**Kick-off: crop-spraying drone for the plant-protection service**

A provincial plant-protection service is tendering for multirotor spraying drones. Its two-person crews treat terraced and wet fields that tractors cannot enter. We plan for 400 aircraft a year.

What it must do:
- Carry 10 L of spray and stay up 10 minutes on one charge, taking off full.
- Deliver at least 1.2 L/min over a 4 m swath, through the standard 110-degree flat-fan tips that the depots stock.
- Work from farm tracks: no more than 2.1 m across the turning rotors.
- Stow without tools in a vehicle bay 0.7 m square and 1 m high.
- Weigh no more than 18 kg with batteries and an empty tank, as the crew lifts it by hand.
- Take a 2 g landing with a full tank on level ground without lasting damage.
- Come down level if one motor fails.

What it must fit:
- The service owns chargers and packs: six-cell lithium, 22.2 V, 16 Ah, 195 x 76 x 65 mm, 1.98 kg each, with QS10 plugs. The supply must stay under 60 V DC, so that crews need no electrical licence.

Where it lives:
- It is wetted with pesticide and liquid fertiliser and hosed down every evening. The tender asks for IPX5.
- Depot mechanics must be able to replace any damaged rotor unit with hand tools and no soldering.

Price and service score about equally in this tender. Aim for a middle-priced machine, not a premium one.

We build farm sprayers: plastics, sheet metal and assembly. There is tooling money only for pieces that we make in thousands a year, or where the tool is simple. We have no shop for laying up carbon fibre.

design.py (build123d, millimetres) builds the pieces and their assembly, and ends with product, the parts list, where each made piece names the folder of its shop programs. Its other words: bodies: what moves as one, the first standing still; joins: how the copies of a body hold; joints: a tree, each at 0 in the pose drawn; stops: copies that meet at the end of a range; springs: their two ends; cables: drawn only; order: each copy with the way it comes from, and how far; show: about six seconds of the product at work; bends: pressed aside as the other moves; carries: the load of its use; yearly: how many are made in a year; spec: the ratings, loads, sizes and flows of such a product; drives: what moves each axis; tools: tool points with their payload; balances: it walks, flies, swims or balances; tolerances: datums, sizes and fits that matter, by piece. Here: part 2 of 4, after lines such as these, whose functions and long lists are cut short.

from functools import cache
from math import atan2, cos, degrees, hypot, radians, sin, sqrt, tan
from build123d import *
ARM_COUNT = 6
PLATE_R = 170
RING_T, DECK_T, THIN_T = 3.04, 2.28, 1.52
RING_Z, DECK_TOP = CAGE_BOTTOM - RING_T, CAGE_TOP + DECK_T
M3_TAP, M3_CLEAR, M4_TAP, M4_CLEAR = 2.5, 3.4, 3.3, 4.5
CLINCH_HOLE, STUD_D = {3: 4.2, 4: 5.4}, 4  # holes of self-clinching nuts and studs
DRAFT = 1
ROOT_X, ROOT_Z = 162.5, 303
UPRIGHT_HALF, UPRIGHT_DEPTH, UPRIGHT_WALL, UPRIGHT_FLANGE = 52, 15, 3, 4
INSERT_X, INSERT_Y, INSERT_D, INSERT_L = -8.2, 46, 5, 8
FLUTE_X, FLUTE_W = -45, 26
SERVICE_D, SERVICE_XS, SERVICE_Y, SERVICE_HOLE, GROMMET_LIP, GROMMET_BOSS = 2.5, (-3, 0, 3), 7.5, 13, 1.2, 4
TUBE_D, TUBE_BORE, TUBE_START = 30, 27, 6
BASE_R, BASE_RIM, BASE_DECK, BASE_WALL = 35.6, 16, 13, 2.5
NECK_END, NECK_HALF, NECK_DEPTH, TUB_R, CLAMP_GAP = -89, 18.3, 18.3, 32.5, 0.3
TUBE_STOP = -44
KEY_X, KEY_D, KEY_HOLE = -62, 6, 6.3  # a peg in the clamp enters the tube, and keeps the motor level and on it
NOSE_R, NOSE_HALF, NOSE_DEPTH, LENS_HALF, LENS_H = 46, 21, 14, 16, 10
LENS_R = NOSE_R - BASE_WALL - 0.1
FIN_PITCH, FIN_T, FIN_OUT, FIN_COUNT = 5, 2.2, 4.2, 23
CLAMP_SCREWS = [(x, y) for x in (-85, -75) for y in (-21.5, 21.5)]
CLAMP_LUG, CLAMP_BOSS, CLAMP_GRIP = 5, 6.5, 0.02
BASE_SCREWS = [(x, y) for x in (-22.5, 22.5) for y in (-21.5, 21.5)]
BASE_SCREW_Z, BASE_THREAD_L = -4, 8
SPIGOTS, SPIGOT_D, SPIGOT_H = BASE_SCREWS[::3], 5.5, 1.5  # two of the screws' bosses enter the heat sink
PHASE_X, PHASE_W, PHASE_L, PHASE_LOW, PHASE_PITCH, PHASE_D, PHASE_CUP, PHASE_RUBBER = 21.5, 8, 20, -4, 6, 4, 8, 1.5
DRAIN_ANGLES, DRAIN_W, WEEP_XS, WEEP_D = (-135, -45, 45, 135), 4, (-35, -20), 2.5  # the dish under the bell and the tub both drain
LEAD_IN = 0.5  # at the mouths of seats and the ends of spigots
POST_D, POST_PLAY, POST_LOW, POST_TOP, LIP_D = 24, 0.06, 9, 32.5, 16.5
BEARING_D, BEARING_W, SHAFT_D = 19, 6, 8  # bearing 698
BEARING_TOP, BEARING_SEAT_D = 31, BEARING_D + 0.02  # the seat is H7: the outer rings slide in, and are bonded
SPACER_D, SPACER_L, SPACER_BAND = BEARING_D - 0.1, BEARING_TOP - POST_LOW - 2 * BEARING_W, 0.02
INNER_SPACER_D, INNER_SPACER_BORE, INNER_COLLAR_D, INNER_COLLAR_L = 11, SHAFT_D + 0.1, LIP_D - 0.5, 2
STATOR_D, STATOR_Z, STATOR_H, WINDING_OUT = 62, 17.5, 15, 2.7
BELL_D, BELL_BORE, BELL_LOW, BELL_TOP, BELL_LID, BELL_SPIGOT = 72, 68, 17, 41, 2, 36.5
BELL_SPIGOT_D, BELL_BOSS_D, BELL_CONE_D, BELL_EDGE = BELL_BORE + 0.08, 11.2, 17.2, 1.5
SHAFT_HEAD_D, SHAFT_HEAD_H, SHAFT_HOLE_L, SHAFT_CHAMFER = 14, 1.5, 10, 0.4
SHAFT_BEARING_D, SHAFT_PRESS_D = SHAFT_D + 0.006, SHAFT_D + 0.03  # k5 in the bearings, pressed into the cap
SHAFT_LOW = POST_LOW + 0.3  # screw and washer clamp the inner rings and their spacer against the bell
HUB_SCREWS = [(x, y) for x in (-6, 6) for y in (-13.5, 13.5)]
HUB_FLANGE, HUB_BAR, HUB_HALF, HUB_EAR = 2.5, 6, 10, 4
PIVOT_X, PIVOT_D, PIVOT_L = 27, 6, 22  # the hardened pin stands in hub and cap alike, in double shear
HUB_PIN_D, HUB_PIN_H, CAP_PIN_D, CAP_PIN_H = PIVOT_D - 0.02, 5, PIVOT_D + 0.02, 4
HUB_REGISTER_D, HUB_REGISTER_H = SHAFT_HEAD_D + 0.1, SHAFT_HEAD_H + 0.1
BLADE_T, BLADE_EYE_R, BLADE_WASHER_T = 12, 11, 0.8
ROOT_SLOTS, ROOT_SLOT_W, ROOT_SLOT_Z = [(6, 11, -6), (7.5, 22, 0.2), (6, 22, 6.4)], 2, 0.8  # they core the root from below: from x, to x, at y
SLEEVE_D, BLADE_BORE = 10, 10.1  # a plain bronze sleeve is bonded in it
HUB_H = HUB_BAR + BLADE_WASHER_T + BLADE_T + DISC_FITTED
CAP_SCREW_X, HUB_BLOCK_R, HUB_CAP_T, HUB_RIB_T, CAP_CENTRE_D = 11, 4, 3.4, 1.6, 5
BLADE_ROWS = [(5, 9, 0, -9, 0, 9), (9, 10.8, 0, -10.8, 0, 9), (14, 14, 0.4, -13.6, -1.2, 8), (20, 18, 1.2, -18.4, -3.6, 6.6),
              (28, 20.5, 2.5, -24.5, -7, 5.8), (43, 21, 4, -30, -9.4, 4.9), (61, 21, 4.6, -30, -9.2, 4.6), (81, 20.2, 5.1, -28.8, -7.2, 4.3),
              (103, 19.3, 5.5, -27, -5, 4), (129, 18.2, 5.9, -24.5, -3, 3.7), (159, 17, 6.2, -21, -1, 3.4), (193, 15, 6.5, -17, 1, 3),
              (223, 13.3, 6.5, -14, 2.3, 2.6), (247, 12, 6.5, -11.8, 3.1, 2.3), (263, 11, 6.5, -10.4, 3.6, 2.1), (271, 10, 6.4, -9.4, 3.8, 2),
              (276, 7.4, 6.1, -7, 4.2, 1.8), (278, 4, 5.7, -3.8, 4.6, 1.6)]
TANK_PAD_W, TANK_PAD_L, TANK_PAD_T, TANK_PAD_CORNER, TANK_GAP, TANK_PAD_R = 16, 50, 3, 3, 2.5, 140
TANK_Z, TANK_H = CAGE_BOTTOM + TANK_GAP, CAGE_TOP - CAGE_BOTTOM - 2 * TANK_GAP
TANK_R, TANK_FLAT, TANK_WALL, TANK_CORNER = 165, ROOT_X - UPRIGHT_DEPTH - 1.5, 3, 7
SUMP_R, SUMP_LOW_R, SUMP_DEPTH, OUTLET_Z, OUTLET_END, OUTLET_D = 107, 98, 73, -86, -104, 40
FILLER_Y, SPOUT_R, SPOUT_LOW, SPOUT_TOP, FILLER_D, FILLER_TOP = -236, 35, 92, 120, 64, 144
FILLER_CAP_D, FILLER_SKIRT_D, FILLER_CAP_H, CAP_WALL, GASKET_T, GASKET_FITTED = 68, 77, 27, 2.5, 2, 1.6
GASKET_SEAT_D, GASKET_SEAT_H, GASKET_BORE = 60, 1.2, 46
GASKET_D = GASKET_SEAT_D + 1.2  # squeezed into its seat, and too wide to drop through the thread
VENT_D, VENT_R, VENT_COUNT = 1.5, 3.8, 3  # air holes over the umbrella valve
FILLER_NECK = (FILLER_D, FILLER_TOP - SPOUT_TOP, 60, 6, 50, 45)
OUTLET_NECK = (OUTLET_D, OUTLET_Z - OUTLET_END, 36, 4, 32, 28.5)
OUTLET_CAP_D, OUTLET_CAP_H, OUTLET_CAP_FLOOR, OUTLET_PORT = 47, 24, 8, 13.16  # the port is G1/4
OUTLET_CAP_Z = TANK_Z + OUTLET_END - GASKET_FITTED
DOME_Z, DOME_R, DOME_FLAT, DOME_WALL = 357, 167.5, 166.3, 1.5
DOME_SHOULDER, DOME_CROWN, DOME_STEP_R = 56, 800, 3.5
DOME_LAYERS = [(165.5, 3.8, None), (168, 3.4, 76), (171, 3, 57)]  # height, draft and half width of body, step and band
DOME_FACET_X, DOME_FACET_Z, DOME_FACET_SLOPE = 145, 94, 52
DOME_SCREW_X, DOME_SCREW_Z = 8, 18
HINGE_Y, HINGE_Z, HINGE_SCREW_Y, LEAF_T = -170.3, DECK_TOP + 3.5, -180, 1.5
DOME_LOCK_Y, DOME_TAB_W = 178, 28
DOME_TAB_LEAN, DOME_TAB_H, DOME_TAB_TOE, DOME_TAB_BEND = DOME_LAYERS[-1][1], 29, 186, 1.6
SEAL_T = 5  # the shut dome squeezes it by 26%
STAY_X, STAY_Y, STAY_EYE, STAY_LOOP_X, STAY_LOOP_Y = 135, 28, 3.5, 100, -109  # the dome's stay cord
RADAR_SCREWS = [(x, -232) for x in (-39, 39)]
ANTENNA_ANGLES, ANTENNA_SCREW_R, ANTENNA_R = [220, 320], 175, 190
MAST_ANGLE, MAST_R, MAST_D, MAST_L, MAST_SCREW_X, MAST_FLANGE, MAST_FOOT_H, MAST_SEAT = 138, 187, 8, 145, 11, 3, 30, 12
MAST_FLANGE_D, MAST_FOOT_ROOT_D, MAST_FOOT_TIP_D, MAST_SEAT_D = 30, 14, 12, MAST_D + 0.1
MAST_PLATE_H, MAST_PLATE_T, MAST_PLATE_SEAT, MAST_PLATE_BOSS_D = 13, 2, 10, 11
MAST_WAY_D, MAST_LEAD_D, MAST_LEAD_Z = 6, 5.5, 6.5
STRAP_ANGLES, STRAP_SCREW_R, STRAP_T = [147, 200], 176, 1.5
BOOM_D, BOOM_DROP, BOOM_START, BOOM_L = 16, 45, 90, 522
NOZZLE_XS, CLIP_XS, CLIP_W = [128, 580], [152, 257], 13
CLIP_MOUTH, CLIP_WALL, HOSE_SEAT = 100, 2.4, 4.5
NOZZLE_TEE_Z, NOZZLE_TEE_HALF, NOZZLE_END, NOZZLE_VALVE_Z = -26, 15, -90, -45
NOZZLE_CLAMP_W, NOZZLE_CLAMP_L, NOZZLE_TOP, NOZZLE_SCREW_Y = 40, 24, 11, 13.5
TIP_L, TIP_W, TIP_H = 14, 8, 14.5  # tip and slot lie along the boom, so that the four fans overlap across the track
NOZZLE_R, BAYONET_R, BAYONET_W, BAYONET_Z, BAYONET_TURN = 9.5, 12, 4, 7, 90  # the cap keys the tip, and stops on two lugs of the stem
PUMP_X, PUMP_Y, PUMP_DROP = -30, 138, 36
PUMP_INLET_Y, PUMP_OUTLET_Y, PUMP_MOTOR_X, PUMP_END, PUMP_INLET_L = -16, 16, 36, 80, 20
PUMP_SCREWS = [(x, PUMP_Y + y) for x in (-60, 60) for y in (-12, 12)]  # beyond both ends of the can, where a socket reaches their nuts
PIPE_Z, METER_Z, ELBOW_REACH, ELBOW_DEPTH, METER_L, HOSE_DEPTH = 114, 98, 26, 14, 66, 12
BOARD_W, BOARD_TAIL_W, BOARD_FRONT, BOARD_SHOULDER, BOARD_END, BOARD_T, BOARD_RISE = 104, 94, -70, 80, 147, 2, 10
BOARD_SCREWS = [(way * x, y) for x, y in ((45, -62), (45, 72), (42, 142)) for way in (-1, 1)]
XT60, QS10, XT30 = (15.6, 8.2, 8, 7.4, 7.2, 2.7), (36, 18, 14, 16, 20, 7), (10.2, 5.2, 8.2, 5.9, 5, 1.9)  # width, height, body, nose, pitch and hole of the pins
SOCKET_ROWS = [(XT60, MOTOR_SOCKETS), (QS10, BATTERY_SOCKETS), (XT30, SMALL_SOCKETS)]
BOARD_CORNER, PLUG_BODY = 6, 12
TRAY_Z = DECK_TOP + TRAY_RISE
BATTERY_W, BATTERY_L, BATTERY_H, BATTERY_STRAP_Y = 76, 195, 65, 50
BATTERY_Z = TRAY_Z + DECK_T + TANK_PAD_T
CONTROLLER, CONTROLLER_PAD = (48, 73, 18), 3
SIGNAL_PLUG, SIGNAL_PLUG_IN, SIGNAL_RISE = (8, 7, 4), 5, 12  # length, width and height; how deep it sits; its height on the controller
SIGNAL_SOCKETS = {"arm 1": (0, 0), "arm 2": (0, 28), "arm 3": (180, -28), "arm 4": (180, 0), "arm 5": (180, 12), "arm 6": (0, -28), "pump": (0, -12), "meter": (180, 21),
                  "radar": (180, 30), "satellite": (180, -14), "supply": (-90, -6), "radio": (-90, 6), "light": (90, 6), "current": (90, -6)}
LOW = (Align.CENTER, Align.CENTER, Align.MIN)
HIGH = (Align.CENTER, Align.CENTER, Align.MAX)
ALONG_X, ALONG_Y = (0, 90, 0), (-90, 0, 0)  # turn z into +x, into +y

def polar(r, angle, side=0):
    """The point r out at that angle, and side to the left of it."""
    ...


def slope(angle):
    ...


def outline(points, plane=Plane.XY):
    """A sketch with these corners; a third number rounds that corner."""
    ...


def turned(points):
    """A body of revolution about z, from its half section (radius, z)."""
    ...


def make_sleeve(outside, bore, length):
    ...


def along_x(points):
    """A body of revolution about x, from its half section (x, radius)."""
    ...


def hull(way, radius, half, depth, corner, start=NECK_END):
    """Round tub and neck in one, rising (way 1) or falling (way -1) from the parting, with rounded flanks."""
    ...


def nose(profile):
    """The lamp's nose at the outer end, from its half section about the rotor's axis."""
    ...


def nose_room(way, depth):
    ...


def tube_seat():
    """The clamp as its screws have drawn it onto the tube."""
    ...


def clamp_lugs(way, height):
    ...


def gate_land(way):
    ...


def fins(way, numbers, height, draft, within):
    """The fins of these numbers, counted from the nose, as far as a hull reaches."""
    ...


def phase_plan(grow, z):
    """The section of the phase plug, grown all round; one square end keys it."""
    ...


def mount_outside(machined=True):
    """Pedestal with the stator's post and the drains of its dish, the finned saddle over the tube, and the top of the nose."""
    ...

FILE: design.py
@cache
def mount_room(machined=True):
    under, r = BASE_DECK - BASE_WALL, BEARING_SEAT_D / 2
    bore = [(0, BEARING_TOP), (r, BEARING_TOP), (r, POST_LOW + LEAD_IN), (r + LEAD_IN, POST_LOW)] if machined else [(0, BEARING_TOP - 0.4), (r - 1.1, BEARING_TOP - 0.4), (r - 0.3, POST_LOW)]
    room = turned([(0, 0), *bore, (POST_D / 2 + 1.5, POST_LOW), (POST_D / 2 + 1.7, under), (BASE_R - BASE_WALL - 0.55, under, 1.5), (BASE_R - BASE_WALL, 0)])
    others, slot = [nose_room(1, 5), tube_seat()], phase_plan(PHASE_RUBBER, under)
    with BuildPart() as part:
        add([room, *others])
        extrude(slot, amount=BASE_WALL, dir=(0, 0, 1))
        with Locations([(x, y, -1) for x, y in BASE_SCREWS]):
            Cone(3.6, 4.3, 13, align=LOW, mode=Mode.SUBTRACT)
        with Locations((KEY_X, 0, TUBE_BORE / 2 - 0.3)):
            Cone(KEY_D / 2 - 0.05, KEY_D / 2 + 0.05, 3, align=LOW, mode=Mode.SUBTRACT)
        with Locations((TUBE_STOP - 3, 0, 0)):  # the gap that the clamp screws draw shut
            Box(50, 70, 2 * CLAMP_GAP, align=(Align.MAX, Align.CENTER, Align.CENTER))
    return part.part


@cache
def make_motor_mount(machined=True):
    outside, room = mount_outside(machined), mount_room(machined)
    with BuildPart() as part:
        add(outside)
        add(room, mode=Mode.SUBTRACT)
        if machined:
            with Locations((0, 0, POST_TOP)):
                Hole(LIP_D / 2, 3)
            with Locations([(x, y, CLAMP_LUG) for x, y in CLAMP_SCREWS]):
                Hole(M3_CLEAR / 2, CLAMP_LUG)
            with Locations([(x, y, BASE_THREAD_L) for x, y in BASE_SCREWS]):
                Cylinder(1.5, BASE_THREAD_L + SPIGOT_H, align=HIGH, mode=Mode.SUBTRACT)
    return part.part


@cache
def heat_sink_outside():
    """The controller's tub and the lower half of the clamp, with fins across both."""
    tub, fin_hull = hull(-1, TUB_R, NECK_HALF, NECK_DEPTH, 11), hull(-1, BASE_R - 0.3, NECK_HALF + FIN_OUT, NECK_DEPTH + FIN_OUT, 13)
    chin = nose([(15, 0), (NOSE_R, 0), (NOSE_R - 0.6, -NOSE_DEPTH, 2), (15, -NOSE_DEPTH - 1)])
    lugs, land, ribs = clamp_lugs(-1, CLAMP_BOSS), gate_land(-1), fins(-1, range(FIN_COUNT), 24, DRAFT, fin_hull)
    with BuildPart() as part:
        add(ribs)
        Cone(BASE_R - 0.1, BASE_R, BASE_WALL, align=HIGH)
        add([tub, chin, lugs, land])
        with Locations([(x, y, BASE_SCREW_Z) for x, y in BASE_SCREWS]):  # seats and pockets of the screws' heads
            Cone(4, 4.2, -BASE_SCREW_Z, align=LOW)
            Cone(3.75, 3.1, 20, align=HIGH, mode=Mode.SUBTRACT)
    return part.part


@cache
def heat_sink_room():
    floor, r = BASE_WALL - NECK_DEPTH, TUB_R - BASE_WALL
    room = turned([(0, 0), (r, 0), (r - 0.8, floor, 8.5), (0, floor)])
    throat = along_x([(TUBE_STOP + BASE_WALL, 0), (TUBE_STOP + BASE_WALL + 0.8, -floor - 0.2), (-20, -floor - 0.2), (-20, 0)])
    others = [nose_room(-1, NOSE_DEPTH - BASE_WALL), tube_seat(), throat]
    with BuildPart() as part:
        add([room, *others])
        with Locations([(x, y, 1) for x, y in BASE_SCREWS]):
            Cone(6, 5, 19, align=HIGH, mode=Mode.SUBTRACT)
        add(lens_window())
        with Locations(SPIGOTS):
            Cone(SPIGOT_D / 2 - 0.2, SPIGOT_D / 2 + 0.1, SPIGOT_H + 0.3, align=HIGH)
    return part.part


def lens_window():
    narrow = LENS_HALF - LENS_H * slope(3)
    notch = outline([(-LENS_HALF, 0), (LENS_HALF, 0), (narrow, -LENS_H), (-narrow, -LENS_H)], Plane.YZ.offset(BASE_R))
    with BuildPart() as part:
        extrude(notch, amount=NOSE_R - BASE_R + 2, dir=(1, 0, 0))
    return part.part


@cache
def make_heat_sink(drilled=True):
    outside, room = heat_sink_outside(), heat_sink_room()
    with BuildPart() as part:
        add(outside)
        add(room, mode=Mode.SUBTRACT)
        if drilled:
            with Locations(CLAMP_SCREWS):
                Cylinder(1.5, CLAMP_BOSS, align=HIGH, mode=Mode.SUBTRACT)
            with Locations(BASE_SCREWS):
                Cylinder(M3_CLEAR / 2, 1 - BASE_SCREW_Z, align=HIGH, mode=Mode.SUBTRACT)
            with Locations([(x, 0) for x in WEEP_XS]):
                Hole(WEEP_D / 2)
    return part.part


def make_lens():
    """A curved pane in the nose's window, with a flange behind the wall."""
    inner, lean = LENS_R, slope(3)
    pane = turned([(inner - 0.5, -0.05), (NOSE_R, -0.05), (NOSE_R - 0.45, 0.05 - LENS_H), (inner - 1, 0.05 - LENS_H)])
    flange = turned([(inner - 1.2, -0.05), (inner, -0.05), (inner - (LENS_H - 0.1) * lean, 0.05 - LENS_H), (inner - 1.2 - LENS_H * lean, 0.05 - LENS_H)])
    with BuildPart() as part:
        for ring, half in ((pane, LENS_HALF - 0.06), (flange, LENS_HALF + 1.6)):
            with BuildPart():
                extrude(outline([(-half, 0), (half, 0), (half - LENS_H * lean, -LENS_H), (LENS_H * lean - half, -LENS_H)], Plane.YZ), amount=NOSE_R + 1, dir=(1, 0, 0))
                add(ring, mode=Mode.INTERSECT)
    return part.part


def make_speed_controller():
    """Potted board with its transistors on a heat pad below, capacitors, lamps, the gland of its potted-in leads, and the sealed phase socket."""
    floor = BASE_WALL - NECK_DEPTH
    socket, room, mouth = phase_plan(1.5, floor + 6.6), phase_plan(0.05, PHASE_LOW - 0.5), phase_plan(0.05, 2)
    with BuildPart() as part:
        with BuildSketch(Plane.XY.offset(floor)):
            Rectangle(30, 24)
        extrude(amount=5)
        with BuildSketch(Plane.XY.offset(floor + 5)):
            RectangleRounded(46, 28, 3)
            RectangleRounded(28, 44, 3)
            with Locations((30, 0)):
                Rectangle(18, 22)
        extrude(amount=1.6)
        with Locations([(6, y, floor + 11.4) for y in (-15, 15)]):
            Cylinder(5, 16, rotation=ALONG_X)
        with Locations((2, 0, floor + 6.6)):
            Box(10, 10, 1.4, align=LOW)
        with Locations([(37, y, floor + 6.6) for y in (-7, 0, 7)]):
            Box(3.5, 5, 5, align=LOW)
        with Locations((-17, 0, floor + 6.6)):
            Box(8, 16, 7, align=LOW)
        extrude(socket, amount=3 - floor - 6.6, dir=(0, 0, 1))
        extrude(room, amount=10, dir=(0, 0, 1), mode=Mode.SUBTRACT)
        extrude(mouth, amount=1, dir=(0, 0, 1), taper=-40, mode=Mode.SUBTRACT)
    return part.part


def make_phase_plug():
    """Potted onto the stator's three leads, under its winding."""
    top, plan = STATOR_Z - WINDING_OUT, phase_plan(0, PHASE_LOW)
    with BuildPart() as part:
        extrude(plan, amount=top - PHASE_LOW, dir=(0, 0, 1))
        chamfer(part.faces().sort_by(Axis.Z)[0].edges(), LEAD_IN)
        with Locations((PHASE_X, 0, top)):
            with GridLocations(0, PHASE_PITCH, 1, 3):
                Hole(PHASE_D / 2, PHASE_CUP)
    return part.part


def make_phase_grommet():
    under, lip = BASE_DECK - BASE_WALL, 1
    levels = [(phase_plan(PHASE_RUBBER + lip, z), lip) for z in (under - lip, BASE_DECK)] + [(phase_plan(PHASE_RUBBER, under), BASE_WALL)]
    way = phase_plan(-0.15, under - lip)
    with BuildPart() as part:
        for plan, height in levels:
            extrude(plan, amount=height, dir=(0, 0, 1))
        extrude(way, amount=BASE_WALL + 2 * lip, dir=(0, 0, 1), mode=Mode.SUBTRACT)
    return part.part


def make_stator():
    with BuildPart() as part:
        Cylinder(20, STATOR_H, align=LOW)
        with PolarLocations(25, 24):
            Box(11, 2.6, STATOR_H, align=LOW)
        with PolarLocations(STATOR_D / 2 - 0.65, 24):
            Box(1, 6.2, STATOR_H, align=LOW)
        with Locations((0, 0, STATOR_H / 2)):
            with PolarLocations(25.2, 24):
                Box(8, 5.2, STATOR_H + 2 * WINDING_OUT)
        Hole(POST_D / 2)
    return part.part


def make_magnet_ring():
    """Steel sleeve with 28 magnets."""
    with BuildPart() as part:
        Cylinder(BELL_D / 2, BELL_TOP - BELL_LID - BELL_LOW, align=LOW)
        Hole(BELL_BORE / 2)
        with Locations((0, 0, STATOR_Z - BELL_LOW)):
            with PolarLocations(STATOR_D / 2 + 2, 28):
                Box(3, 5.8, STATOR_H, align=LOW)
    return part.part


def make_bearing_spacer():
    return make_sleeve(SPACER_D, LIP_D, SPACER_L)


def make_inner_spacer():
    """Backs the upper inner ring while the shaft is pressed in; its collar keeps it in line inside the outer spacer."""
    bore, r, collar, c = INNER_SPACER_BORE / 2, INNER_SPACER_D / 2, INNER_COLLAR_D / 2, SHAFT_CHAMFER
    low, high = (SPACER_L - INNER_COLLAR_L) / 2, (SPACER_L + INNER_COLLAR_L) / 2
    return turned([(bore, 0), (r, 0), (r, low), (collar, low), (collar, high), (r, high), (r, SPACER_L), (bore + c, SPACER_L), (bore, SPACER_L - c)])


def make_bell_cap():
    spigot, boss, lid = BELL_SPIGOT_D / 2, BELL_BOSS_D / 2, BELL_TOP - BELL_LID
    body = turned([(SHAFT_D / 2, BEARING_TOP), (boss, BEARING_TOP), (boss, POST_TOP + 1), (BELL_CONE_D / 2, BELL_SPIGOT), (spigot - 0.4, BELL_SPIGOT), (spigot, BELL_SPIGOT + 0.4),
                   (spigot, lid), (BELL_D / 2, lid), (BELL_D / 2, BELL_TOP, BELL_EDGE), (SHAFT_D / 2 + LEAD_IN, BELL_TOP), (SHAFT_D / 2, BELL_TOP - LEAD_IN)])
    with BuildPart() as part:
        add(body)
        with Locations(HUB_SCREWS):
            Hole(1.5)
    return part.part


def make_rotor_shaft():
    """Its head takes the thrust and centres the hub; a screw and washer in its foot pass the thrust to the lower bearing."""
    seat, press, head, top, c = SHAFT_BEARING_D / 2, SHAFT_PRESS_D / 2, SHAFT_HEAD_D / 2, BELL_TOP + SHAFT_HEAD_H, SHAFT_CHAMFER
    return turned([(0, SHAFT_LOW + SHAFT_HOLE_L), (2, SHAFT_LOW + SHAFT_HOLE_L), (2, SHAFT_LOW), (seat - c, SHAFT_LOW), (seat, SHAFT_LOW + c), (seat, BEARING_TOP + 0.5), (press, BEARING_TOP + 1),
                   (press, BELL_TOP), (head, BELL_TOP), (head, top - c), (head - c, top), (0, top)])


def hub_levels():
    """Flange, bar and middle block of the hub: each outline with its height."""
    with BuildSketch() as flange:
        RectangleRounded(2 * (HUB_SCREWS[-1][0] + HUB_EAR), 2 * (HUB_SCREWS[-1][1] + HUB_EAR), HUB_EAR)
        SlotCenterToCenter(2 * PIVOT_X, 2 * HUB_HALF)
        fillet([v for v in flange.vertices() if abs(abs(v.Y) - HUB_HALF) < 0.01 and abs(v.X) < PIVOT_X - 1], 3.4)
    with BuildSketch() as bar:
        SlotCenterToCenter(2 * PIVOT_X, 2 * HUB_HALF)
    with BuildSketch() as block:
        SlotCenterToCenter(2 * CAP_SCREW_X, 2 * HUB_BLOCK_R)
    return [(flange.sketch, HUB_FLANGE), (bar.sketch, HUB_BAR), (block.sketch, HUB_H)]


def seat_room(d, depth):
    """A flat-bottomed seat with its lead-in, sunk from z = 0 upward."""
    return turned([(0, 0), (d / 2 + LEAD_IN, 0), (d / 2, LEAD_IN), (d / 2, depth), (0, depth)])


def make_hub():
    levels, register, pin_seat = hub_levels(), seat_room(HUB_REGISTER_D, HUB_REGISTER_H), seat_room(HUB_PIN_D, HUB_PIN_H)
    with BuildPart() as part:
        for plan, height in levels:
            extrude(plan, amount=height)
        add(register, mode=Mode.SUBTRACT)
        with Locations(HUB_SCREWS):
            Hole(M3_CLEAR / 2)
        with GridLocations(2 * CAP_SCREW_X, 0, 2, 1):
            Hole(2)
        with Locations([Pos(x, 0, HUB_BAR) * Rot(180, 0, 0) for x in (-PIVOT_X, PIVOT_X)]):
            add(pin_seat, mode=Mode.SUBTRACT)
    return part.part


def hub_cap_levels():
    with BuildSketch() as plate:
        SlotCenterToCenter(2 * PIVOT_X, 2 * HUB_HALF)
    with BuildSketch() as rib:
        SlotCenterToCenter(2 * PIVOT_X, 12)
    return [(plate.sketch, HUB_CAP_T), (rib.sketch, HUB_CAP_T + HUB_RIB_T)]


def make_hub_cap():
    levels, pin_seat = hub_cap_levels(), seat_room(CAP_PIN_D, CAP_PIN_H)
    with BuildPart() as part:
        for plan, height in levels:
            extrude(plan, amount=height)
        with GridLocations(2 * CAP_SCREW_X, 0, 2, 1):
            Hole(M4_CLEAR / 2)
        with GridLocations(2 * PIVOT_X, 0, 2, 1):
            add(pin_seat, mode=Mode.SUBTRACT)
        Hole(CAP_CENTRE_D / 2)
    return part.part


def blade_section(row, hand):
    """A cambered aerofoil with a blunt trailing edge."""
    x, lead_y, lead_z, trail_y, trail_z, thick = row
    camber = min(0.03 * (lead_y - trail_y), max(x - 10, 0) * 0.06)

    def point(s, side):
        half = thick / 2 * sqrt(s) * (1 - s) / 0.385 + max(0.4, 1.6 - x / 12) * s
        return x, hand * (lead_y + (trail_y - lead_y) * s), lead_z + (trail_z - lead_z) * s + 4 * camber * s * (1 - s) + side * half

    shares = (0.02, 0.08, 0.2, 0.4, 0.7, 1)
    points = [point(s, 1) for s in shares[::-1]] + [point(0, 0)] + [point(s, -1) for s in shares]
    return Face(Wire([Edge.make_spline(points, parameters=list(range(13))), Edge.make_line(points[-1], points[0])]))


def root_slots(hand):
    with BuildPart() as part:
        with BuildSketch(Plane.XY.offset(ROOT_SLOT_Z)):
            for start, end, y in ROOT_SLOTS:
                with Locations(((start + end) / 2, hand * y)):
                    SlotOverall(end - start, ROOT_SLOT_W)
        extrude(amount=BLADE_T, dir=(0, 0, -1), taper=-DRAFT)
    return part.part


@cache
def make_blade(hand=1):
    """Hand 1 turns counter-clockwise, seen from above."""
    sections, slots = [blade_section(row, hand) for row in BLADE_ROWS], root_slots(hand)
    eye = turned([(0, -BLADE_T / 2), (BLADE_EYE_R - 0.2, -BLADE_T / 2, 1), (BLADE_EYE_R, 0), (BLADE_EYE_R - 0.2, BLADE_T / 2, 1), (0, BLADE_T / 2)])
    with BuildPart() as part:
        loft(sections)
        add(eye)
        Cylinder(BLADE_BORE / 2, BLADE_T, mode=Mode.SUBTRACT)
        add(slots, mode=Mode.SUBTRACT)
    return part.part


# ================================================================ Tank
@cache
def tank_body(inset=0):
    """A round tank with a recess behind each upright and in it the flute of the leads, a sump, and a spout that carries the filler out between two arms."""
    i, corner = inset, TANK_CORNER - inset
    sump = turned([(0, 5), (SUMP_R - i, 5), (SUMP_LOW_R - 0.9 * i, 0.9 * i - SUMP_DEPTH, 20 - i), (OUTLET_D / 2 + 2 - 0.1 * i, OUTLET_Z + i), (0, OUTLET_Z + i)])
    dish = turned([(0, TANK_H - 5 - i), (100, TANK_H + 0.5 - i), (0, TANK_H + 1)])
    edge = UPRIGHT_HALF + 1 + i * slope(22.5)
    flank = [(TANK_FLAT + 25 - i, edge + 25), (TANK_FLAT - i, edge, 3 + i), (TANK_FLAT - i, FLUTE_W / 2 + i, 9 - i), (ROOT_X + FLUTE_X - i, FLUTE_W / 2 + i, 4 + i)]
    recess = outline(flank + [(x, -y, *r) for x, y, *r in flank[::-1]])
    fall = Plane(Pos(0, FILLER_Y, SPOUT_LOW + i) * Rot(-8, 0, 0))
    with BuildPart() as spout:
        with BuildSketch(Plane.XY.offset(60)):
            with Locations((0, FILLER_Y)):
                Circle(SPOUT_R - i)
            with Locations((0, FILLER_Y + 110)):
                Circle(SPOUT_R - 12 - i)
            a = degrees(atan2(12, sqrt(110 ** 2 - 12 ** 2)))
            ends = [(polar(SPOUT_R - i, a)[0], FILLER_Y + polar(SPOUT_R - i, a)[1]), (polar(SPOUT_R - 12 - i, a)[0], FILLER_Y + 110 + polar(SPOUT_R - 12 - i, a)[1])]
            add(outline(ends + [(-x, y) for x, y in ends[::-1]]))
        extrude(amount=SPOUT_TOP - 60 - i)
        split(bisect_by=fall, keep=Keep.TOP)
        fillet(spout.faces().sort_by(Axis.Z)[0].edges(), 9 - i)
        fillet(spout.faces().sort_by(Axis.Z)[-1].edges(), 3.6 - i)
    with BuildPart() as part:
        with BuildSketch(Plane.XY.offset(i)) as plan:
            Circle(TANK_R - i)
            with PolarLocations(0, ARM_COUNT):
                add(recess, mode=Mode.SUBTRACT)
            fillet([v for v in plan.vertices() if hypot(v.X, v.Y) > TANK_R - i - 0.01], 9 - i)
        extrude(amount=TANK_H - 2 * i)
        fillet(part.edges().filter_by(Plane.XY), corner)
        add(dish, mode=Mode.SUBTRACT)
        add([sump, spout.part])
    return part.part


TANK_HOLES = [((0, FILLER_Y, SPOUT_TOP), FILLER_NECK[4]), ((0, 0, OUTLET_Z), OUTLET_NECK[4])]


def make_tank():
    outside, inside = tank_body(), tank_body(TANK_WALL)
    with BuildPart() as part:
        add(outside)
        add(inside, mode=Mode.SUBTRACT)
        for at, d in TANK_HOLES:
            with Locations(at):
                Cylinder(d / 2, 2 * TANK_WALL + 2, mode=Mode.SUBTRACT)
    return part.part


def neck(d, height, relief_d, relief_l, hole, bore):
    """A threaded neck that stands on z = 0, with a spigot that centres it in the tank's wall."""
    return turned([(bore / 2, -TANK_WALL), (hole / 2 - 0.05, -TANK_WALL), (hole / 2 - 0.05, 0), (relief_d / 2, 0), (relief_d / 2, relief_l), (d / 2, relief_l),
                   (d / 2, height - 1), (d / 2 - 1, height), (bore / 2, height)])


def make_filler_neck():
    return neck(*FILLER_NECK)


def make_outlet_neck():
    return neck(*OUTLET_NECK)


def make_tank_pad():
    with BuildPart() as part:
        with BuildSketch():
            RectangleRounded(TANK_PAD_W, TANK_PAD_L, TANK_PAD_CORNER)
        extrude(amount=TANK_PAD_T)
    return part.part


@cache
def filler_cap_outside():
    """Fluted crown over a flared skirt; z = 0 is the inside of the top."""
    r, skirt, low = FILLER_CAP_D / 2, FILLER_SKIRT_D / 2, CAP_WALL - FILLER_CAP_H
    body = turned([(0, CAP_WALL), (r - 0.4, CAP_WALL, 2.5), (r, low + 8), (skirt - 0.2, low + 6.5, 1.5), (skirt, low), (0, low)])
    with BuildPart() as part:
        add(body)
        with Locations((0, 0, low + 6)):
            with PolarLocations(r - 0.4, 24):
                Cone(1.7, 1.1, FILLER_CAP_H - 8.6, align=LOW)
    return part.part


def filler_cap_room(threaded=True):
    low = CAP_WALL - FILLER_CAP_H
    seat, mouth, r = GASKET_SEAT_D / 2, FILLER_SKIRT_D / 2 - CAP_WALL, FILLER_D / 2
    bore = [(seat + 0.01, -GASKET_SEAT_H), (r, -GASKET_SEAT_H), (r, low + 4)] if threaded else [(seat - (low + 4) * slope(0.6), low + 4)]
    room = turned([(0, CAP_WALL), (1.5, CAP_WALL), (1.5, 0), (seat, 0), *bore, (mouth - 0.2, low + 4), (mouth, low), (0, low)])
    with BuildPart() as part:
        add(room)
        with PolarLocations(VENT_R, VENT_COUNT):
            Cylinder(VENT_D / 2, CAP_WALL, align=LOW)
    return part.part


def make_filler_cap():
    outside, room = filler_cap_outside(), filler_cap_room()
    with BuildPart() as part:
        add(outside)
        add(room, mode=Mode.SUBTRACT)
    return part.part


def make_filler_gasket():
    return make_sleeve(GASKET_D, GASKET_BORE, GASKET_T)


def make_vent_valve():
    return turned([(0, -1.4), (6, -0.5), (6, 0), (1.5, 0), (1.5, CAP_WALL), (2.1, CAP_WALL), (1.2, CAP_WALL + 0.6), (0, CAP_WALL + 0.6)])


def make_outlet_cap():
    """z = 0 is the floor on which the strainer's rim seals. The port is G1/4."""
    r, top = OUTLET_CAP_D / 2, OUTLET_CAP_H - OUTLET_CAP_FLOOR
    return turned([(OUTLET_PORT / 2, -OUTLET_CAP_FLOOR), (r - 1, -OUTLET_CAP_FLOOR), (r, 1 - OUTLET_CAP_FLOOR), (r, top), (OUTLET_D / 2, top), (OUTLET_D / 2, 0), (OUTLET_PORT / 2, 0)])


def make_strainer():
    """A slotted basket on a rubber rim that seals the outlet."""
    body = turned([(12, 0), (OUTLET_D / 2 + 0.03, 0), (OUTLET_D / 2 + 0.03, GASKET_T), (13.8, GASKET_T), (12, 34), (0, 34), (0, 33), (11, 33)])
    with BuildPart() as part:
        add(body)
        with Locations((0, 0, 6)):
            with PolarLocations(12.5, 8):
                Box(6, 4, 24, align=LOW, mode=Mode.SUBTRACT)
    return part.part


# ================================================================ Dome
def dome_layer(height, draft, inset):
    """Wall, shoulder and crown as a body of revolution that starts below the rim."""
    rim = DOME_R - inset - (draft - DOME_LAYERS[-1][1]) / 2
    with BuildPart() as part:
        with BuildSketch(Plane.XZ) as section:
            Polygon((0, -12), (rim + 12 * slope(draft), -12), (rim - 200 * slope(draft), 200), (0, 200), align=None)
            with Locations((0, height - DOME_CROWN)):
                Circle(DOME_CROWN - inset, mode=Mode.INTERSECT)
            fillet([v for v in section.vertices() if v.X > 100 and v.Y > 100], DOME_SHOULDER - inset)
        revolve(axis=Axis.Z)
    return part.part


@cache
def dome_body(inset=0):
    """A round hood with a slanted flat on each side, and a stepped band from front to back."""
    layers = [(dome_layer(height, draft, inset), half) for height, draft, half in DOME_LAYERS]
    with BuildPart() as part:
        add(layers[0][0])
        for way in (0, 180):
            facet = Plane(Rot(0, 0, way) * Pos(DOME_FACET_X, 0, DOME_FACET_Z) * Rot(0, DOME_FACET_SLOPE, 0)).offset(-inset)
            split(bisect_by=facet, keep=Keep.BOTTOM)
        facets = [f for f in part.faces().filter_by(GeomType.PLANE) if f.center().Z > 50]
        fillet([e for f in facets for e in f.edges()], 14 - inset)
        for layer, half in layers[1:]:
            with BuildPart() as band:
                extrude(outline([(-half - 8 + inset, -20), (half + 8 - inset, -20), (half - 2 - inset, 200), (2 + inset - half, 200)], Plane.XZ), amount=200, both=True)
                add(layer, mode=Mode.INTERSECT)
                flanks = [f for f in band.faces().filter_by(GeomType.PLANE) if abs(f.normal_at().X) > 0.9]
                fillet([e for f in flanks for e in f.edges() if e.center().Z > 0], DOME_STEP_R - inset)
        for way in (0, 180):  # lands for the hinge and the lock tab
            split(bisect_by=Plane(Rot(0, 0, way) * DOME_LAND).offset(-inset), keep=Keep.BOTTOM)
    return part.part


DOME_LAND = Pos(0, -DOME_FLAT, 0) * Rot(90 - DOME_LAYERS[-1][1], 0, 0)  # z points out of the front land, y up it
DOME_SCREWS = [Rot(0, 0, way) * DOME_LAND * Pos(x, DOME_SCREW_Z, 0) for way in (0, 180) for x in (-DOME_SCREW_X, DOME_SCREW_X)]


def make_dome():
    outside, inside = dome_body(), dome_body(DOME_WALL)
    with BuildPart() as part:
        add(outside)
        add(inside, mode=Mode.SUBTRACT)
        split(bisect_by=Plane.XY, keep=Keep.TOP)
        with Locations(DOME_SCREWS):
            Cylinder(M3_CLEAR / 2, 8, mode=Mode.SUBTRACT)
    return part.part


def make_dome_seal():
    """Sponge strip that keeps spray from running in under the rim; it is slit for the leads that pass, and closes round them."""
    with BuildPart() as part:
        with BuildSketch():
            for r, flat, mode in ((PLATE_R - 0.5, DOME_FLAT - 0.1, Mode.ADD), (DOME_R - 2.4, DOME_FLAT - 3.8, Mode.SUBTRACT)):
                with BuildSketch(mode=mode):
                    Circle(r)
                    Rectangle(2 * PLATE_R, 2 * flat, mode=Mode.INTERSECT)
        extrude(amount=SEAL_T)
        for angle, side, d in SEAL_LEADS:
            with Locations(Rot(0, 0, angle) * Pos(DOME_FLAT, side, 1.5)):
                Cylinder(d / 2, 16, rotation=ALONG_X, mode=Mode.SUBTRACT)
    return part.part


def make_hinge_deck_leaf():
    """The fixed part of the dome's friction hinge, about its axis."""
    drop = HINGE_Z - DECK_TOP
    with BuildPart() as part:
        with BuildSketch(Plane.XY.offset(-drop)):
            with Locations((0, -7.2)):
                RectangleRounded(32, 17, 3)
        extrude(amount=LEAF_T)
        Cylinder(drop - 0.3, 32, rotation=ALONG_X)
        with Locations((0, 0, -drop)):
            Box(16.2, 8.4, 8, align=LOW, mode=Mode.SUBTRACT)
        Cylinder(1.5, 32, rotation=ALONG_X)
        with Locations([(x, HINGE_SCREW_Y - HINGE_Y, 0) for x in (-DOME_SCREW_X, DOME_SCREW_X)]):
            Hole(M3_CLEAR / 2)
    return part.part


def make_hinge_dome_leaf():
    land = Plane(Pos(0, -HINGE_Y, DOME_Z - HINGE_Z) * DOME_LAND)
    plate = outline([(-8, -1), (8, -1), (8, 4.2), (16, 4.2), (16, 30, 3), (-16, 30, 3), (-16, 4.2), (-8, 4.2)], land)
    with BuildPart() as part:
        extrude(plate, amount=LEAF_T, dir=land.z_dir)
        Cylinder(HINGE_Z - DECK_TOP - 0.3, 16, rotation=ALONG_X)
        Cylinder(1.51, 16, rotation=ALONG_X, mode=Mode.SUBTRACT)
        with Locations([land.location * Pos(x, DOME_SCREW_Z) for x in (-DOME_SCREW_X, DOME_SCREW_X)]):
            Cylinder(M3_CLEAR / 2, 8, mode=Mode.SUBTRACT)
    return part.part


def make_dome_tab():
    """The angle at the back of the dome, through which the thumb screw locks it; z = 0 is the deck."""
    def wall(z, out):
        return DOME_FLAT - (z + DECK_TOP - DOME_Z) * slope(DOME_TAB_LEAN) + out / cos(radians(DOME_TAB_LEAN)), z

    side = outline([(*wall(0, 0), DOME_TAB_BEND + THIN_T), (DOME_TAB_TOE, 0), (DOME_TAB_TOE, THIN_T), (*wall(THIN_T, THIN_T), DOME_TAB_BEND), wall(DOME_TAB_H, THIN_T), wall(DOME_TAB_H, 0)], Plane.YZ)
    with BuildPart() as part:
        extrude(side, amount=DOME_TAB_W / 2, both=True)
        with Locations([Pos(0, 0, DOME_Z - DECK_TOP) * at for at in DOME_SCREWS[2:]]):
            Cylinder(M3_CLEAR / 2, 8, mode=Mode.SUBTRACT)
        with Locations((0, DOME_LOCK_Y, THIN_T)):
            Hole(M4_CLEAR / 2, THIN_T)
    return part.part


def make_tie_mount():
    with BuildPart() as part:
        with BuildSketch():
            RectangleRounded(20, 20, 2)
        extrude(amount=1.5)
        Box(8, 6, 2 * STAY_EYE, align=LOW)
        with Locations((0, 0, STAY_EYE)):
            Cylinder(1.7, 6, rotation=ALONG_Y, mode=Mode.SUBTRACT)
    return part.part


def make_thumb_screw():
    return turned([(0, -6), (1.6, -6), (2, -5.6), (2, 0), (4, 0), (4, 4), (7, 5), (7, 8.5), (6.5, 9), (0, 9)])


# ================================================================ Spraying
def make_boom_tube():
    with BuildPart() as part:
        Cylinder(BOOM_D / 2, BOOM_L, rotation=ALONG_X, align=LOW)
        Cylinder(BOOM_D / 2 - 1, BOOM_L, rotation=ALONG_X, align=LOW, mode=Mode.SUBTRACT)
        with Locations([(x - BOOM_START, 0) for x in CLIP_XS]):
            Hole(1.55)
    return part.part

def make_boom_cap():
    r = BOOM_D / 2
    return turned([(0, -1), (r + 1, -1, 0.8), (r + 1, 15), (r - 0.02, 15), (r - 0.02, 0), (0, 0)])


def make_boom_clip():
    """An acetal C, drawn sprung open on the arm from its free bore of 27.5, on a foot that cradles the boom."""
    with BuildPart() as part:
        with BuildSketch(Plane.YZ):
            Circle(TUBE_D / 2 + CLIP_WALL)
            with Locations((0, -14)):
                Rectangle(9, BOOM_DROP - 19, align=(Align.CENTER, Align.MAX))
            Circle(TUBE_D / 2 - 0.02, mode=Mode.SUBTRACT)
            with Locations((0, -BOOM_DROP)):
                Circle(BOOM_D / 2, mode=Mode.SUBTRACT)
            Polygon((0, 0), polar(TUBE_D, 90 - CLIP_MOUTH / 2), polar(TUBE_D, 90 + CLIP_MOUTH / 2), align=None, mode=Mode.SUBTRACT)
        extrude(amount=CLIP_W / 2, both=True)
        with Locations((0, 0, -BOOM_DROP)):
            Cylinder(1.15, 20, align=LOW, mode=Mode.SUBTRACT)
    return part.part


def make_nozzle_body():
    """Boom clamp, hose tee, stem and the slanting branch of the anti-drip valve, about the boom's axis."""
    valve = turned([(0, 0), (8.5, 0), (8.5, 26), (13.5, 26), (13.5, 41), (9, 43), (8.5, 53), (0, 53)])
    stem = turned([(0, -10), (7, -10), (7, -31), (NOZZLE_R, -35), (NOZZLE_R, NOZZLE_END), (0, NOZZLE_END)])
    branch = Pos(0, 0, NOZZLE_VALVE_Z) * Rot(0, -122, 0)
    with BuildPart() as part:
        with BuildSketch(Plane.YZ):
            RectangleRounded(NOZZLE_CLAMP_W, 2 * NOZZLE_TOP, 2.5)
            Circle(BOOM_D / 2 + 5)
        extrude(amount=NOZZLE_CLAMP_L / 2, both=True)
        add(stem)
        with Locations((0, 0, NOZZLE_END + BAYONET_Z)):
            Cylinder(BAYONET_W / 2, 2 * BAYONET_R - 1, rotation=ALONG_Y)
        with Locations((0, 0, NOZZLE_TEE_Z)):
            Cylinder(6, 2 * NOZZLE_TEE_HALF, rotation=ALONG_X)
        with Locations(branch):
            add(valve)
        with Locations([branch * Rot(0, 0, 60 * k) * Pos(14, 0, 33.5) for k in range(6)]):
            Box(5, 3.5, 13)
        Cylinder(BOOM_D / 2 + 0.02, 30, rotation=ALONG_X, mode=Mode.SUBTRACT)
        with Locations((0, NOZZLE_SCREW_Y)):  # the slit and its screw
            Box(NOZZLE_CLAMP_L, NOZZLE_CLAMP_W / 2, 1, mode=Mode.SUBTRACT)
            Cylinder(M4_CLEAR / 2, NOZZLE_TOP, align=LOW, mode=Mode.SUBTRACT)
            Cylinder(2, NOZZLE_TOP, align=HIGH, mode=Mode.SUBTRACT)
        with Locations((0, 0, NOZZLE_TEE_Z)):
            Cylinder(4, 2 * NOZZLE_TEE_HALF, rotation=ALONG_X, mode=Mode.SUBTRACT)
            Cylinder(2.5, NOZZLE_TEE_Z - NOZZLE_END, align=HIGH, mode=Mode.SUBTRACT)
        with Locations((0, 0, NOZZLE_END)):
            Cylinder(6, 22, align=LOW, mode=Mode.SUBTRACT)
    return part.part


def make_nozzle_filter():
    return turned([(3, -1.5), (8.5, -1.5), (8.5, 0), (5.5, 0), (5, 20), (4, 20), (4, 0), (3, 0)])


def make_nozzle_tip():
    """A flange with an oblong nose; the fan spreads along its slot, in x."""
    way = turned([(0, 0), (2.5, 0), (2.5, 6 - TIP_H), (0.4, 4 - TIP_H), (0.4, -TIP_H), (0, -TIP_H)])
    with BuildPart() as part:
        Cylinder(7.6, 2, align=HIGH)
        with BuildSketch():
            RectangleRounded(TIP_L, TIP_W, 3)
        extrude(amount=-TIP_H)
        add(way, mode=Mode.SUBTRACT)
        with Locations((0, 0, -TIP_H)):
            Box(TIP_L, 1.2, 4, mode=Mode.SUBTRACT)
    return part.part


def make_nozzle_cap():
    """Quarter-turn cap, drawn locked; z = 0 is the end of the stem."""
    bore, top, track = NOZZLE_R + 0.1, 12, BAYONET_W / 2 + 0.02
    body = turned([(bore, top), (15, top, 1), (15, 0, 1), (12, -1), (11.5, -9, 1), (9.5, -9.5), (9, -12), (0, -12), (0, -3.5), (bore, -3.5)])
    groove = outline([(bore - 1, BAYONET_Z - track), (BAYONET_R, BAYONET_Z - track), (BAYONET_R, BAYONET_Z + track), (bore - 1, BAYONET_Z + track)], Plane.YZ)
    with BuildPart() as way:  # of one lug: from its stop round to the slot by which it enters
        revolve(groove, Axis.Z, BAYONET_TURN)
        with Locations((0, 0, BAYONET_Z)):
            Cylinder(track, BAYONET_R, rotation=ALONG_Y, align=LOW)
        with Locations(Rot(0, 0, BAYONET_TURN) * Pos(0, 0, BAYONET_Z - track)):
            Box(BAYONET_W + 0.4, BAYONET_R, top, align=(Align.CENTER, Align.MIN, Align.MIN))
    with BuildPart() as part:
        add(body)
        with Locations((0, 0, top / 2)):
            with PolarLocations(15, 12):
                Box(1.6, 2, top - 2)
        with BuildSketch():
            RectangleRounded(TIP_L + 0.1, TIP_W + 0.1, 3)
        extrude(amount=-top, mode=Mode.SUBTRACT)
        with PolarLocations(0, 2):
            add(way.part, mode=Mode.SUBTRACT)
    return part.part


def make_hose_fitting():
    body = turned([(2, -7), (4, -7), (4, 0), (5.5, 0), (5.5, 13), (4.2, 13), (4.2, 15), (6, 15), (6, 16.5), (3.2, 16.5), (3.2, 4), (2, 4)])
    with BuildPart() as part:
        add(body)
        with BuildSketch(Plane.XY.offset(2)):
            RegularPolygon(6, 6, major_radius=False)
            Circle(5, mode=Mode.SUBTRACT)
        extrude(amount=7)
    return part.part


def make_blanking_plug():
    return turned([(0, -7), (4, -7), (4, 0), (6, 0), (6, 6), (0, 6)])


def make_pump_body():
    """Diaphragm head with the dome of its relief valve, eccentric case and motor can with its breather along x, hung from a foot plate; z = 0 is the plate's top."""
    pipe = PIPE_Z - RING_Z
    can = along_x([(-30, 0), (-30, 6, 1), (-20, 6), (-20, 20, 4), (-14, 28), (16, 28), (18, 24), (PUMP_MOTOR_X, 22), (PUMP_MOTOR_X, 24), (PUMP_END, 24, 3), (PUMP_END, 0)])
    room = along_x([(17, 0), (17, 12), (PUMP_MOTOR_X, 12), (PUMP_MOTOR_X, 4.02), (PUMP_MOTOR_X + 6, 4.02), (PUMP_MOTOR_X + 6, 21), (PUMP_END - 8, 21), (PUMP_END - 8, 4.02), (PUMP_END - 3, 4.02), (PUMP_END - 3, 1.5), (PUMP_END, 1.5), (PUMP_END, 0)])
    with BuildPart() as part:
        with BuildSketch():
            with Locations((-PUMP_X, 0)):
                Rectangle(2 * PUMP_SCREWS[-1][0], 22)
                with GridLocations(2 * PUMP_SCREWS[-1][0], 0, 2, 1):
                    SlotCenterToCenter(2 * (PUMP_SCREWS[-1][1] - PUMP_Y), 11, rotation=90)
        extrude(amount=-3)
        with Locations((0, 0), (PUMP_END - 16, 0)):
            Box(22, 16, 14, align=HIGH)
        with Locations((0, 0, -PUMP_DROP)):
            add(can)
            with Locations([Rot(60 * k + 30, 0, 0) * Pos(1, 0, 27) for k in range(6)]):
                Cylinder(3.5, 28, rotation=ALONG_X)
        with Locations((0, PUMP_INLET_Y, -PUMP_DROP)):
            Cylinder(9, -pipe - PUMP_DROP + 9, align=HIGH)
        with Locations((0, PUMP_INLET_Y, pipe)):
            Cylinder(8.5, PUMP_INLET_L, rotation=ALONG_X, align=LOW)
            Cylinder(6.2, PUMP_INLET_L, rotation=ALONG_X, align=LOW, mode=Mode.SUBTRACT)
        with Locations((0, PUMP_OUTLET_Y, -PUMP_DROP)):
            Cylinder(8, 36, align=HIGH)
            Cylinder(4, 58, align=HIGH)
        with Locations((0, PUMP_OUTLET_Y, -PUMP_DROP - 30)):
            Cylinder(2.5, 30, align=HIGH, mode=Mode.SUBTRACT)
        with Locations((0, 0, -PUMP_DROP)):
            add(room, mode=Mode.SUBTRACT)
        with Locations([(x - PUMP_X, y - PUMP_Y) for x, y in PUMP_SCREWS]):
            Hole(M4_CLEAR / 2, 3)
    return part.part


def make_pump_rotor():
    shaft = along_x([(18, 0), (18, 4), (PUMP_MOTOR_X + 6.1, 4), (PUMP_MOTOR_X + 6.1, 20.4), (PUMP_END - 8.1, 20.4), (PUMP_END - 8.1, 4), (PUMP_END - 3.5, 4), (PUMP_END - 3.5, 0)])
    with BuildPart() as part:
        add(shaft)
        with Locations((25, 0, 1.5)):  # eccentric
            Cylinder(9, 8, rotation=ALONG_X)
    return part.part


def make_hose_tee():
    with BuildPart() as part:
        Cylinder(7, 46, rotation=ALONG_X)
        Cylinder(7, 23, align=LOW)
        Cylinder(3.1, 46, rotation=ALONG_X, mode=Mode.SUBTRACT)
        Cylinder(2.5, 23, align=LOW, mode=Mode.SUBTRACT)
        with Locations((0, 0, 10)):
            Cylinder(3.98, 13, align=LOW, mode=Mode.SUBTRACT)
    return part.part


def make_outlet_elbow():
    """Swivel push-fit elbow; z = 0 is the shoulder of its G1/4 thread."""
    drop = OUTLET_CAP_Z - OUTLET_CAP_FLOOR - METER_Z
    with BuildPart() as part:
        Cylinder(OUTLET_PORT / 2, OUTLET_CAP_FLOOR - 1, align=LOW)
        with BuildSketch():
            RegularPolygon(8.5, 6, major_radius=False)
        extrude(amount=-2.5)
        Cylinder(8, drop + 8, align=HIGH)
        with Locations((0, 0, -drop)):
            Cylinder(9, ELBOW_REACH, rotation=ALONG_Y, align=LOW)
            Cylinder(4, ELBOW_REACH, rotation=ALONG_Y, align=LOW, mode=Mode.SUBTRACT)
            Cylinder(4.2, drop + OUTLET_CAP_FLOOR, align=LOW, mode=Mode.SUBTRACT)
        with Locations((0, ELBOW_REACH, -drop)):
            Cylinder(5.98, ELBOW_DEPTH, rotation=ALONG_Y, align=HIGH, mode=Mode.SUBTRACT)
    return part.part


def make_flow_meter():
    with BuildPart() as part:
        Cylinder(6, METER_L, rotation=ALONG_Y, align=LOW)
        with Locations((-6, METER_L / 2, -7)):
            Cylinder(15, 22, align=LOW)
        with Locations((0, METER_L, 0)):  # push-fit socket of the 12 mm hose
            Cylinder(8.5, HOSE_DEPTH + 3, rotation=ALONG_Y, align=HIGH)
            Cylinder(6.2, HOSE_DEPTH + 1, rotation=ALONG_Y, align=HIGH, mode=Mode.SUBTRACT)
        Cylinder(4, METER_L, rotation=ALONG_Y, align=LOW, mode=Mode.SUBTRACT)
    return part.part


def make_radar():
    """Height radar that looks down, with two ears; z = 0 is its top."""
    with BuildPart() as part:
        with BuildSketch():
            with Locations((0, 7)):
                RectangleRounded(70, 46, 4)
        extrude(amount=-15)
        with BuildSketch():
            SlotCenterToCenter(2 * RADAR_SCREWS[1][0], 10)
        extrude(amount=-7)
        with Locations([(x, 0) for x, _ in RADAR_SCREWS]):
            Hole(1.5)
    return part.part


# ================================================================ Antennas, mast and straps
def make_antenna_tab():
    plan = outline([(PLATE_R + 0.3, -5.5, 2), (ANTENNA_R - 7, -5.5, 2), (ANTENNA_R - 5, -11, 2), (ANTENNA_R + 7, -11, 3), (ANTENNA_R + 7, 11, 3), (ANTENNA_R - 5, 11, 2), (ANTENNA_R - 7, 5.5, 2), (PLATE_R + 0.3, 5.5, 2)])
    with BuildPart() as part:
        extrude(plan, amount=RING_T, dir=(0, 0, 1))
        with Locations((ANTENNA_SCREW_R, 0)):
            Hole(M3_CLEAR / 2)
        with Locations((ANTENNA_R, 0)):
            Hole(3.25)  # takes an SMA bulkhead
    return part.part


def make_antenna():
    return turned([(0, 6), (3.175, 6), (3.175, 0), (5, 0), (5, -18), (4.2, -22), (3.6, -112, 3), (0, -112)])


def make_hexagon(across_flats, bore, length):
    with BuildPart() as part:
        with BuildSketch():
            RegularPolygon(across_flats / 2, 6, major_radius=False)
            Circle(bore / 2, mode=Mode.SUBTRACT)
        extrude(amount=length)
    return part.part


def make_mast_foot():
    way, seat, flange = MAST_WAY_D / 2, MAST_SEAT_D / 2, MAST_FLANGE_D / 2
    body = turned([(way, 0), (flange, 0), (flange, MAST_FLANGE), (MAST_FOOT_ROOT_D / 2, MAST_FLANGE), (MAST_FOOT_TIP_D / 2, MAST_FOOT_H), (seat, MAST_FOOT_H), (seat, MAST_SEAT), (way, MAST_SEAT)])
    with BuildPart() as part:
        add(body)
        with GridLocations(2 * MAST_SCREW_X, 0, 2, 1):
            Hole(M3_CLEAR / 2)
        with Locations((0, 0, MAST_LEAD_Z)):
            Cylinder(MAST_LEAD_D / 2, 10, rotation=ALONG_Y, align=HIGH, mode=Mode.SUBTRACT)
    return part.part


def make_mast_plate():
    way, seat, boss, rim, under = MAST_WAY_D / 2, MAST_SEAT_D / 2, MAST_PLATE_BOSS_D / 2, MAST_FLANGE_D / 2, MAST_PLATE_H - MAST_PLATE_T
    return turned([(seat, 0), (boss, 0), (boss, under), (rim, under), (rim, MAST_PLATE_H), (way, MAST_PLATE_H), (way, MAST_PLATE_SEAT), (seat, MAST_PLATE_SEAT)])


def make_satellite_receiver():
    """A puck with a raised lid and the pointer of its compass."""
    body = turned([(0, 0), (29, 0, 3), (32.5, 5, 4), (31, 11, 4), (23, 13), (23, 12), (22, 12), (22, 13.4), (0, 14)])
    pointer = outline([(-5, 28), (5, 28), (0, 38, 1)], Plane.XY.offset(4))
    with BuildPart() as part:
        add(body)
        extrude(pointer, amount=5, dir=(0, 0, 1))
    return part.part


def make_tie_strap(path):
    """Hook-and-loop webbing that hangs from the deck's rim; path lists (radius, height over the deck) from its screw on."""
    with BuildPart() as part:
        with BuildSketch(Plane.XZ):
            with BuildLine():
                line = [(PLATE_R + 0.5, 0), *path]
                FilletPolyline(line, radius=12)
                offset(amount=STRAP_T, side=Side.LEFT)
            make_face()
        extrude(amount=10, both=True)
        with Locations((STRAP_SCREW_R, 0, 3)):
            Hole(M3_CLEAR / 2, 4)
    return part.part


# ================================================================ Electrics
def board_outline():
    """Its tail reaches out between the tray's rear standoffs."""
    side, tail = BOARD_W / 2, BOARD_TAIL_W / 2
    half = [(side, BOARD_FRONT, BOARD_CORNER), (side, BOARD_SHOULDER, BOARD_CORNER), (tail, BOARD_SHOULDER + side - tail, BOARD_CORNER), (tail, BOARD_END, BOARD_CORNER / 2)]
    return outline(half + [(-x, y, r) for x, y, r in half[::-1]])


def make_power_board():
    plan = board_outline()
    with BuildPart() as part:
        extrude(plan, amount=BOARD_T, dir=(0, 0, 1))
        with Locations(BOARD_SCREWS):
            Hole(1.6)
        for (*_, pitch, hole), sockets in SOCKET_ROWS:
            with Locations([Pos(x, y) * Rot(0, 0, way) * Pos(0, side * pitch / 2) for x, y, way in sockets for side in (-1, 1)]):
                Hole(hole / 2)
    return part.part


def keyed(width, height):
    return outline([(-width / 2, -height / 2), (width / 2 - 2, -height / 2), (width / 2, 1.5 - height / 2), (width / 2, height / 2 - 1.5), (width / 2 - 2, height / 2), (-width / 2, height / 2)], Plane.YZ)


def make_board_socket(kind):
    """Lies on the board and faces +x; the origin is between its two pins."""
    width, height, body, tongue, pitch, hole = kind
    key = keyed(width - 2, height - 1.6)
    with BuildPart() as part:
        Box(body + 2, width, height, align=(Align.MIN, Align.CENTER, Align.MIN))
        extrude(key.moved(Pos(body, 0, height / 2)), amount=tongue + 2, dir=(1, 0, 0))
    with BuildPart() as socket:
        with Locations((-2, 0, 0)):
            add(part.part)
        with GridLocations(0, pitch, 1, 2):
            Cylinder(hole / 2 - 0.1, 2 * BOARD_T + 2)
    return socket.part


def make_battery_socket():
    """Faces +x like the others, but its pins come out behind, so that it stands upright on the board."""
    width, height, body, tongue, pitch, hole = QS10
    key = keyed(width - 2, height - 1.6)
    with BuildPart() as part:
        Box(body, width, height, align=(Align.MIN, Align.CENTER, Align.MIN))
        extrude(key.moved(Pos(body, 0, height / 2)), amount=tongue, dir=(1, 0, 0))
        with Locations([(0, side * pitch / 2, height / 2) for side in (-1, 1)]):
            Cylinder(hole / 2 - 0.1, BOARD_T + 2, rotation=ALONG_X, align=HIGH)
    return part.part


def make_plug(kind):
    width, height, body, tongue, *_ = kind
    key = keyed(width - 2.03, height - 1.63)
    with BuildPart() as part:
        with Locations((body, 0, 0)):
            Box(tongue + PLUG_BODY, width, height, align=(Align.MIN, Align.CENTER, Align.MIN))
        extrude(key.moved(Pos(body, 0, height / 2)), amount=tongue + 0.3, dir=(1, 0, 0), mode=Mode.SUBTRACT)
    return part.part


def make_case(width, length, height, corner=3):
    """A module or a battery: a rounded box that stands on z = 0."""
    with BuildPart() as part:
        with BuildSketch():
            RectangleRounded(width, length, corner)
        extrude(amount=height)
        chamfer(part.faces().sort_by(Axis.Z)[-1].edges(), min(corner / 3, height / 4))
    return part.part


def signal_socket(name):
    """On the controller's wall, with x pointing out of it."""
    way, aside = SIGNAL_SOCKETS[name]
    return Rot(0, 0, way) * Pos(CONTROLLER[way % 180 != 0] / 2, aside, SIGNAL_RISE)


def make_signal_plug(grow=0):
    length, width, height = SIGNAL_PLUG
    key = keyed(width + grow, height + grow)
    with BuildPart() as part:
        extrude(key.moved(Pos(-SIGNAL_PLUG_IN, 0, 0)), amount=length, dir=(1, 0, 0))
    return part.part


def make_flight_controller():
    case, room = make_case(*CONTROLLER), make_signal_plug(-0.03)
    with BuildPart() as part:
        add(case)
        with Locations([signal_socket(name) for name in SIGNAL_SOCKETS]):
            add(room, mode=Mode.SUBTRACT)
    return part.part


def make_battery_strap():
    width, height = 2 * BATTERY_W + 0.4, BATTERY_Z + BATTERY_H - TRAY_Z
    with BuildPart() as part:
        with BuildSketch(Plane.XZ):
            RectangleRounded(width + 2 * STRAP_T, height + 2 * STRAP_T, STRAP_T)
            Rectangle(width, height, mode=Mode.SUBTRACT)
        extrude(amount=10, both=True)
    return part.part


def make_grommet(hole, sheet, leads):
    """A slit rubber plug that seals its hole and grips its leads: diameter, x and y of each."""
    r, rim = hole / 2, hole / 2 + 1.4
    body = turned([(0, -GROMMET_LIP), (rim, -GROMMET_LIP), (rim, 0), (r, 0), (r, sheet), (rim, sheet), (rim, sheet + GROMMET_BOSS), (0, sheet + GROMMET_BOSS)])
    with BuildPart() as part:
        add(body)
        for d, x, y in leads:
            with Locations((x, y)):
                Hole(d / 2)
    return part.part


# ================================================================ Standard parts
def screw(d, length, head, key):
    """Shank toward -z; head is its half section from the rim inward, key the width of its socket."""
    body = turned([(0, -length), (0.38 * d, -length), (d / 2, 0.12 * d - length), (d / 2, 0), *head, (0, head[-1][1])])
    with BuildPart() as part:
        add(body)
        with BuildSketch(Plane.XY.offset(head[-1][1])):
            RegularPolygon(key / 2, 6, major_radius=False)
        extrude(amount=-0.55 * head[-1][1], mode=Mode.SUBTRACT)
    return part.part


def make_cap_screw(d, length):  # ISO 4762
    r = {3: 2.75, 4: 3.5}[d]
    return screw(d, length, [(r, 0), (r, 0.9 * d), (0.9 * r, d)], {3: 2.5, 4: 3}[d])


def make_button_screw(d, length):  # ISO 7380
    r, h = 0.95 * d, 0.55 * d
    return screw(d, length, [(r, 0), (r, 0.15 * h), (0.9 * r, 0.4 * h), (0.41 * r, h)], {3: 2, 4: 2.5}[d])


def make_tapping_screw(length):  # 2.9 pan head
    return turned([(0, -length), (0.3, -length), (1.45, 2.3 - length), (1.45, 0), (2.75, 0), (2.75, 1.4), (1.8, 2.4), (0, 2.4)])


def make_locknut(d):  # ISO 10511
    flats, body, height = {3: (5.5, 2.4, 4), 4: (7, 3.2, 5)}[d]
    with BuildPart() as part:
        with BuildSketch():
            RegularPolygon(flats / 2, 6, major_radius=False)
        extrude(amount=body)
        Cylinder(0.47 * flats, height, align=LOW)
        Hole(d / 2)
    return part.part


def make_clinch_nut(d):
    r, height, shank = {3: 3.15, 4: 3.95}[d], d / 2, CLINCH_HOLE[d] / 2
    return turned([(d / 2, -0.9), (shank, -0.9), (shank, 0), (r, 0), (r, height), (d / 2, height)])


def make_stud(length):
    r = STUD_D / 2
    return turned([(0, 0), (r, 0), (r, length - 0.5), (r - 0.45, length), (0, length)])


def make_insert():
    with BuildPart() as part:
        Cylinder(INSERT_D / 2, INSERT_L, align=HIGH)
        Hole(2)
    return part.part
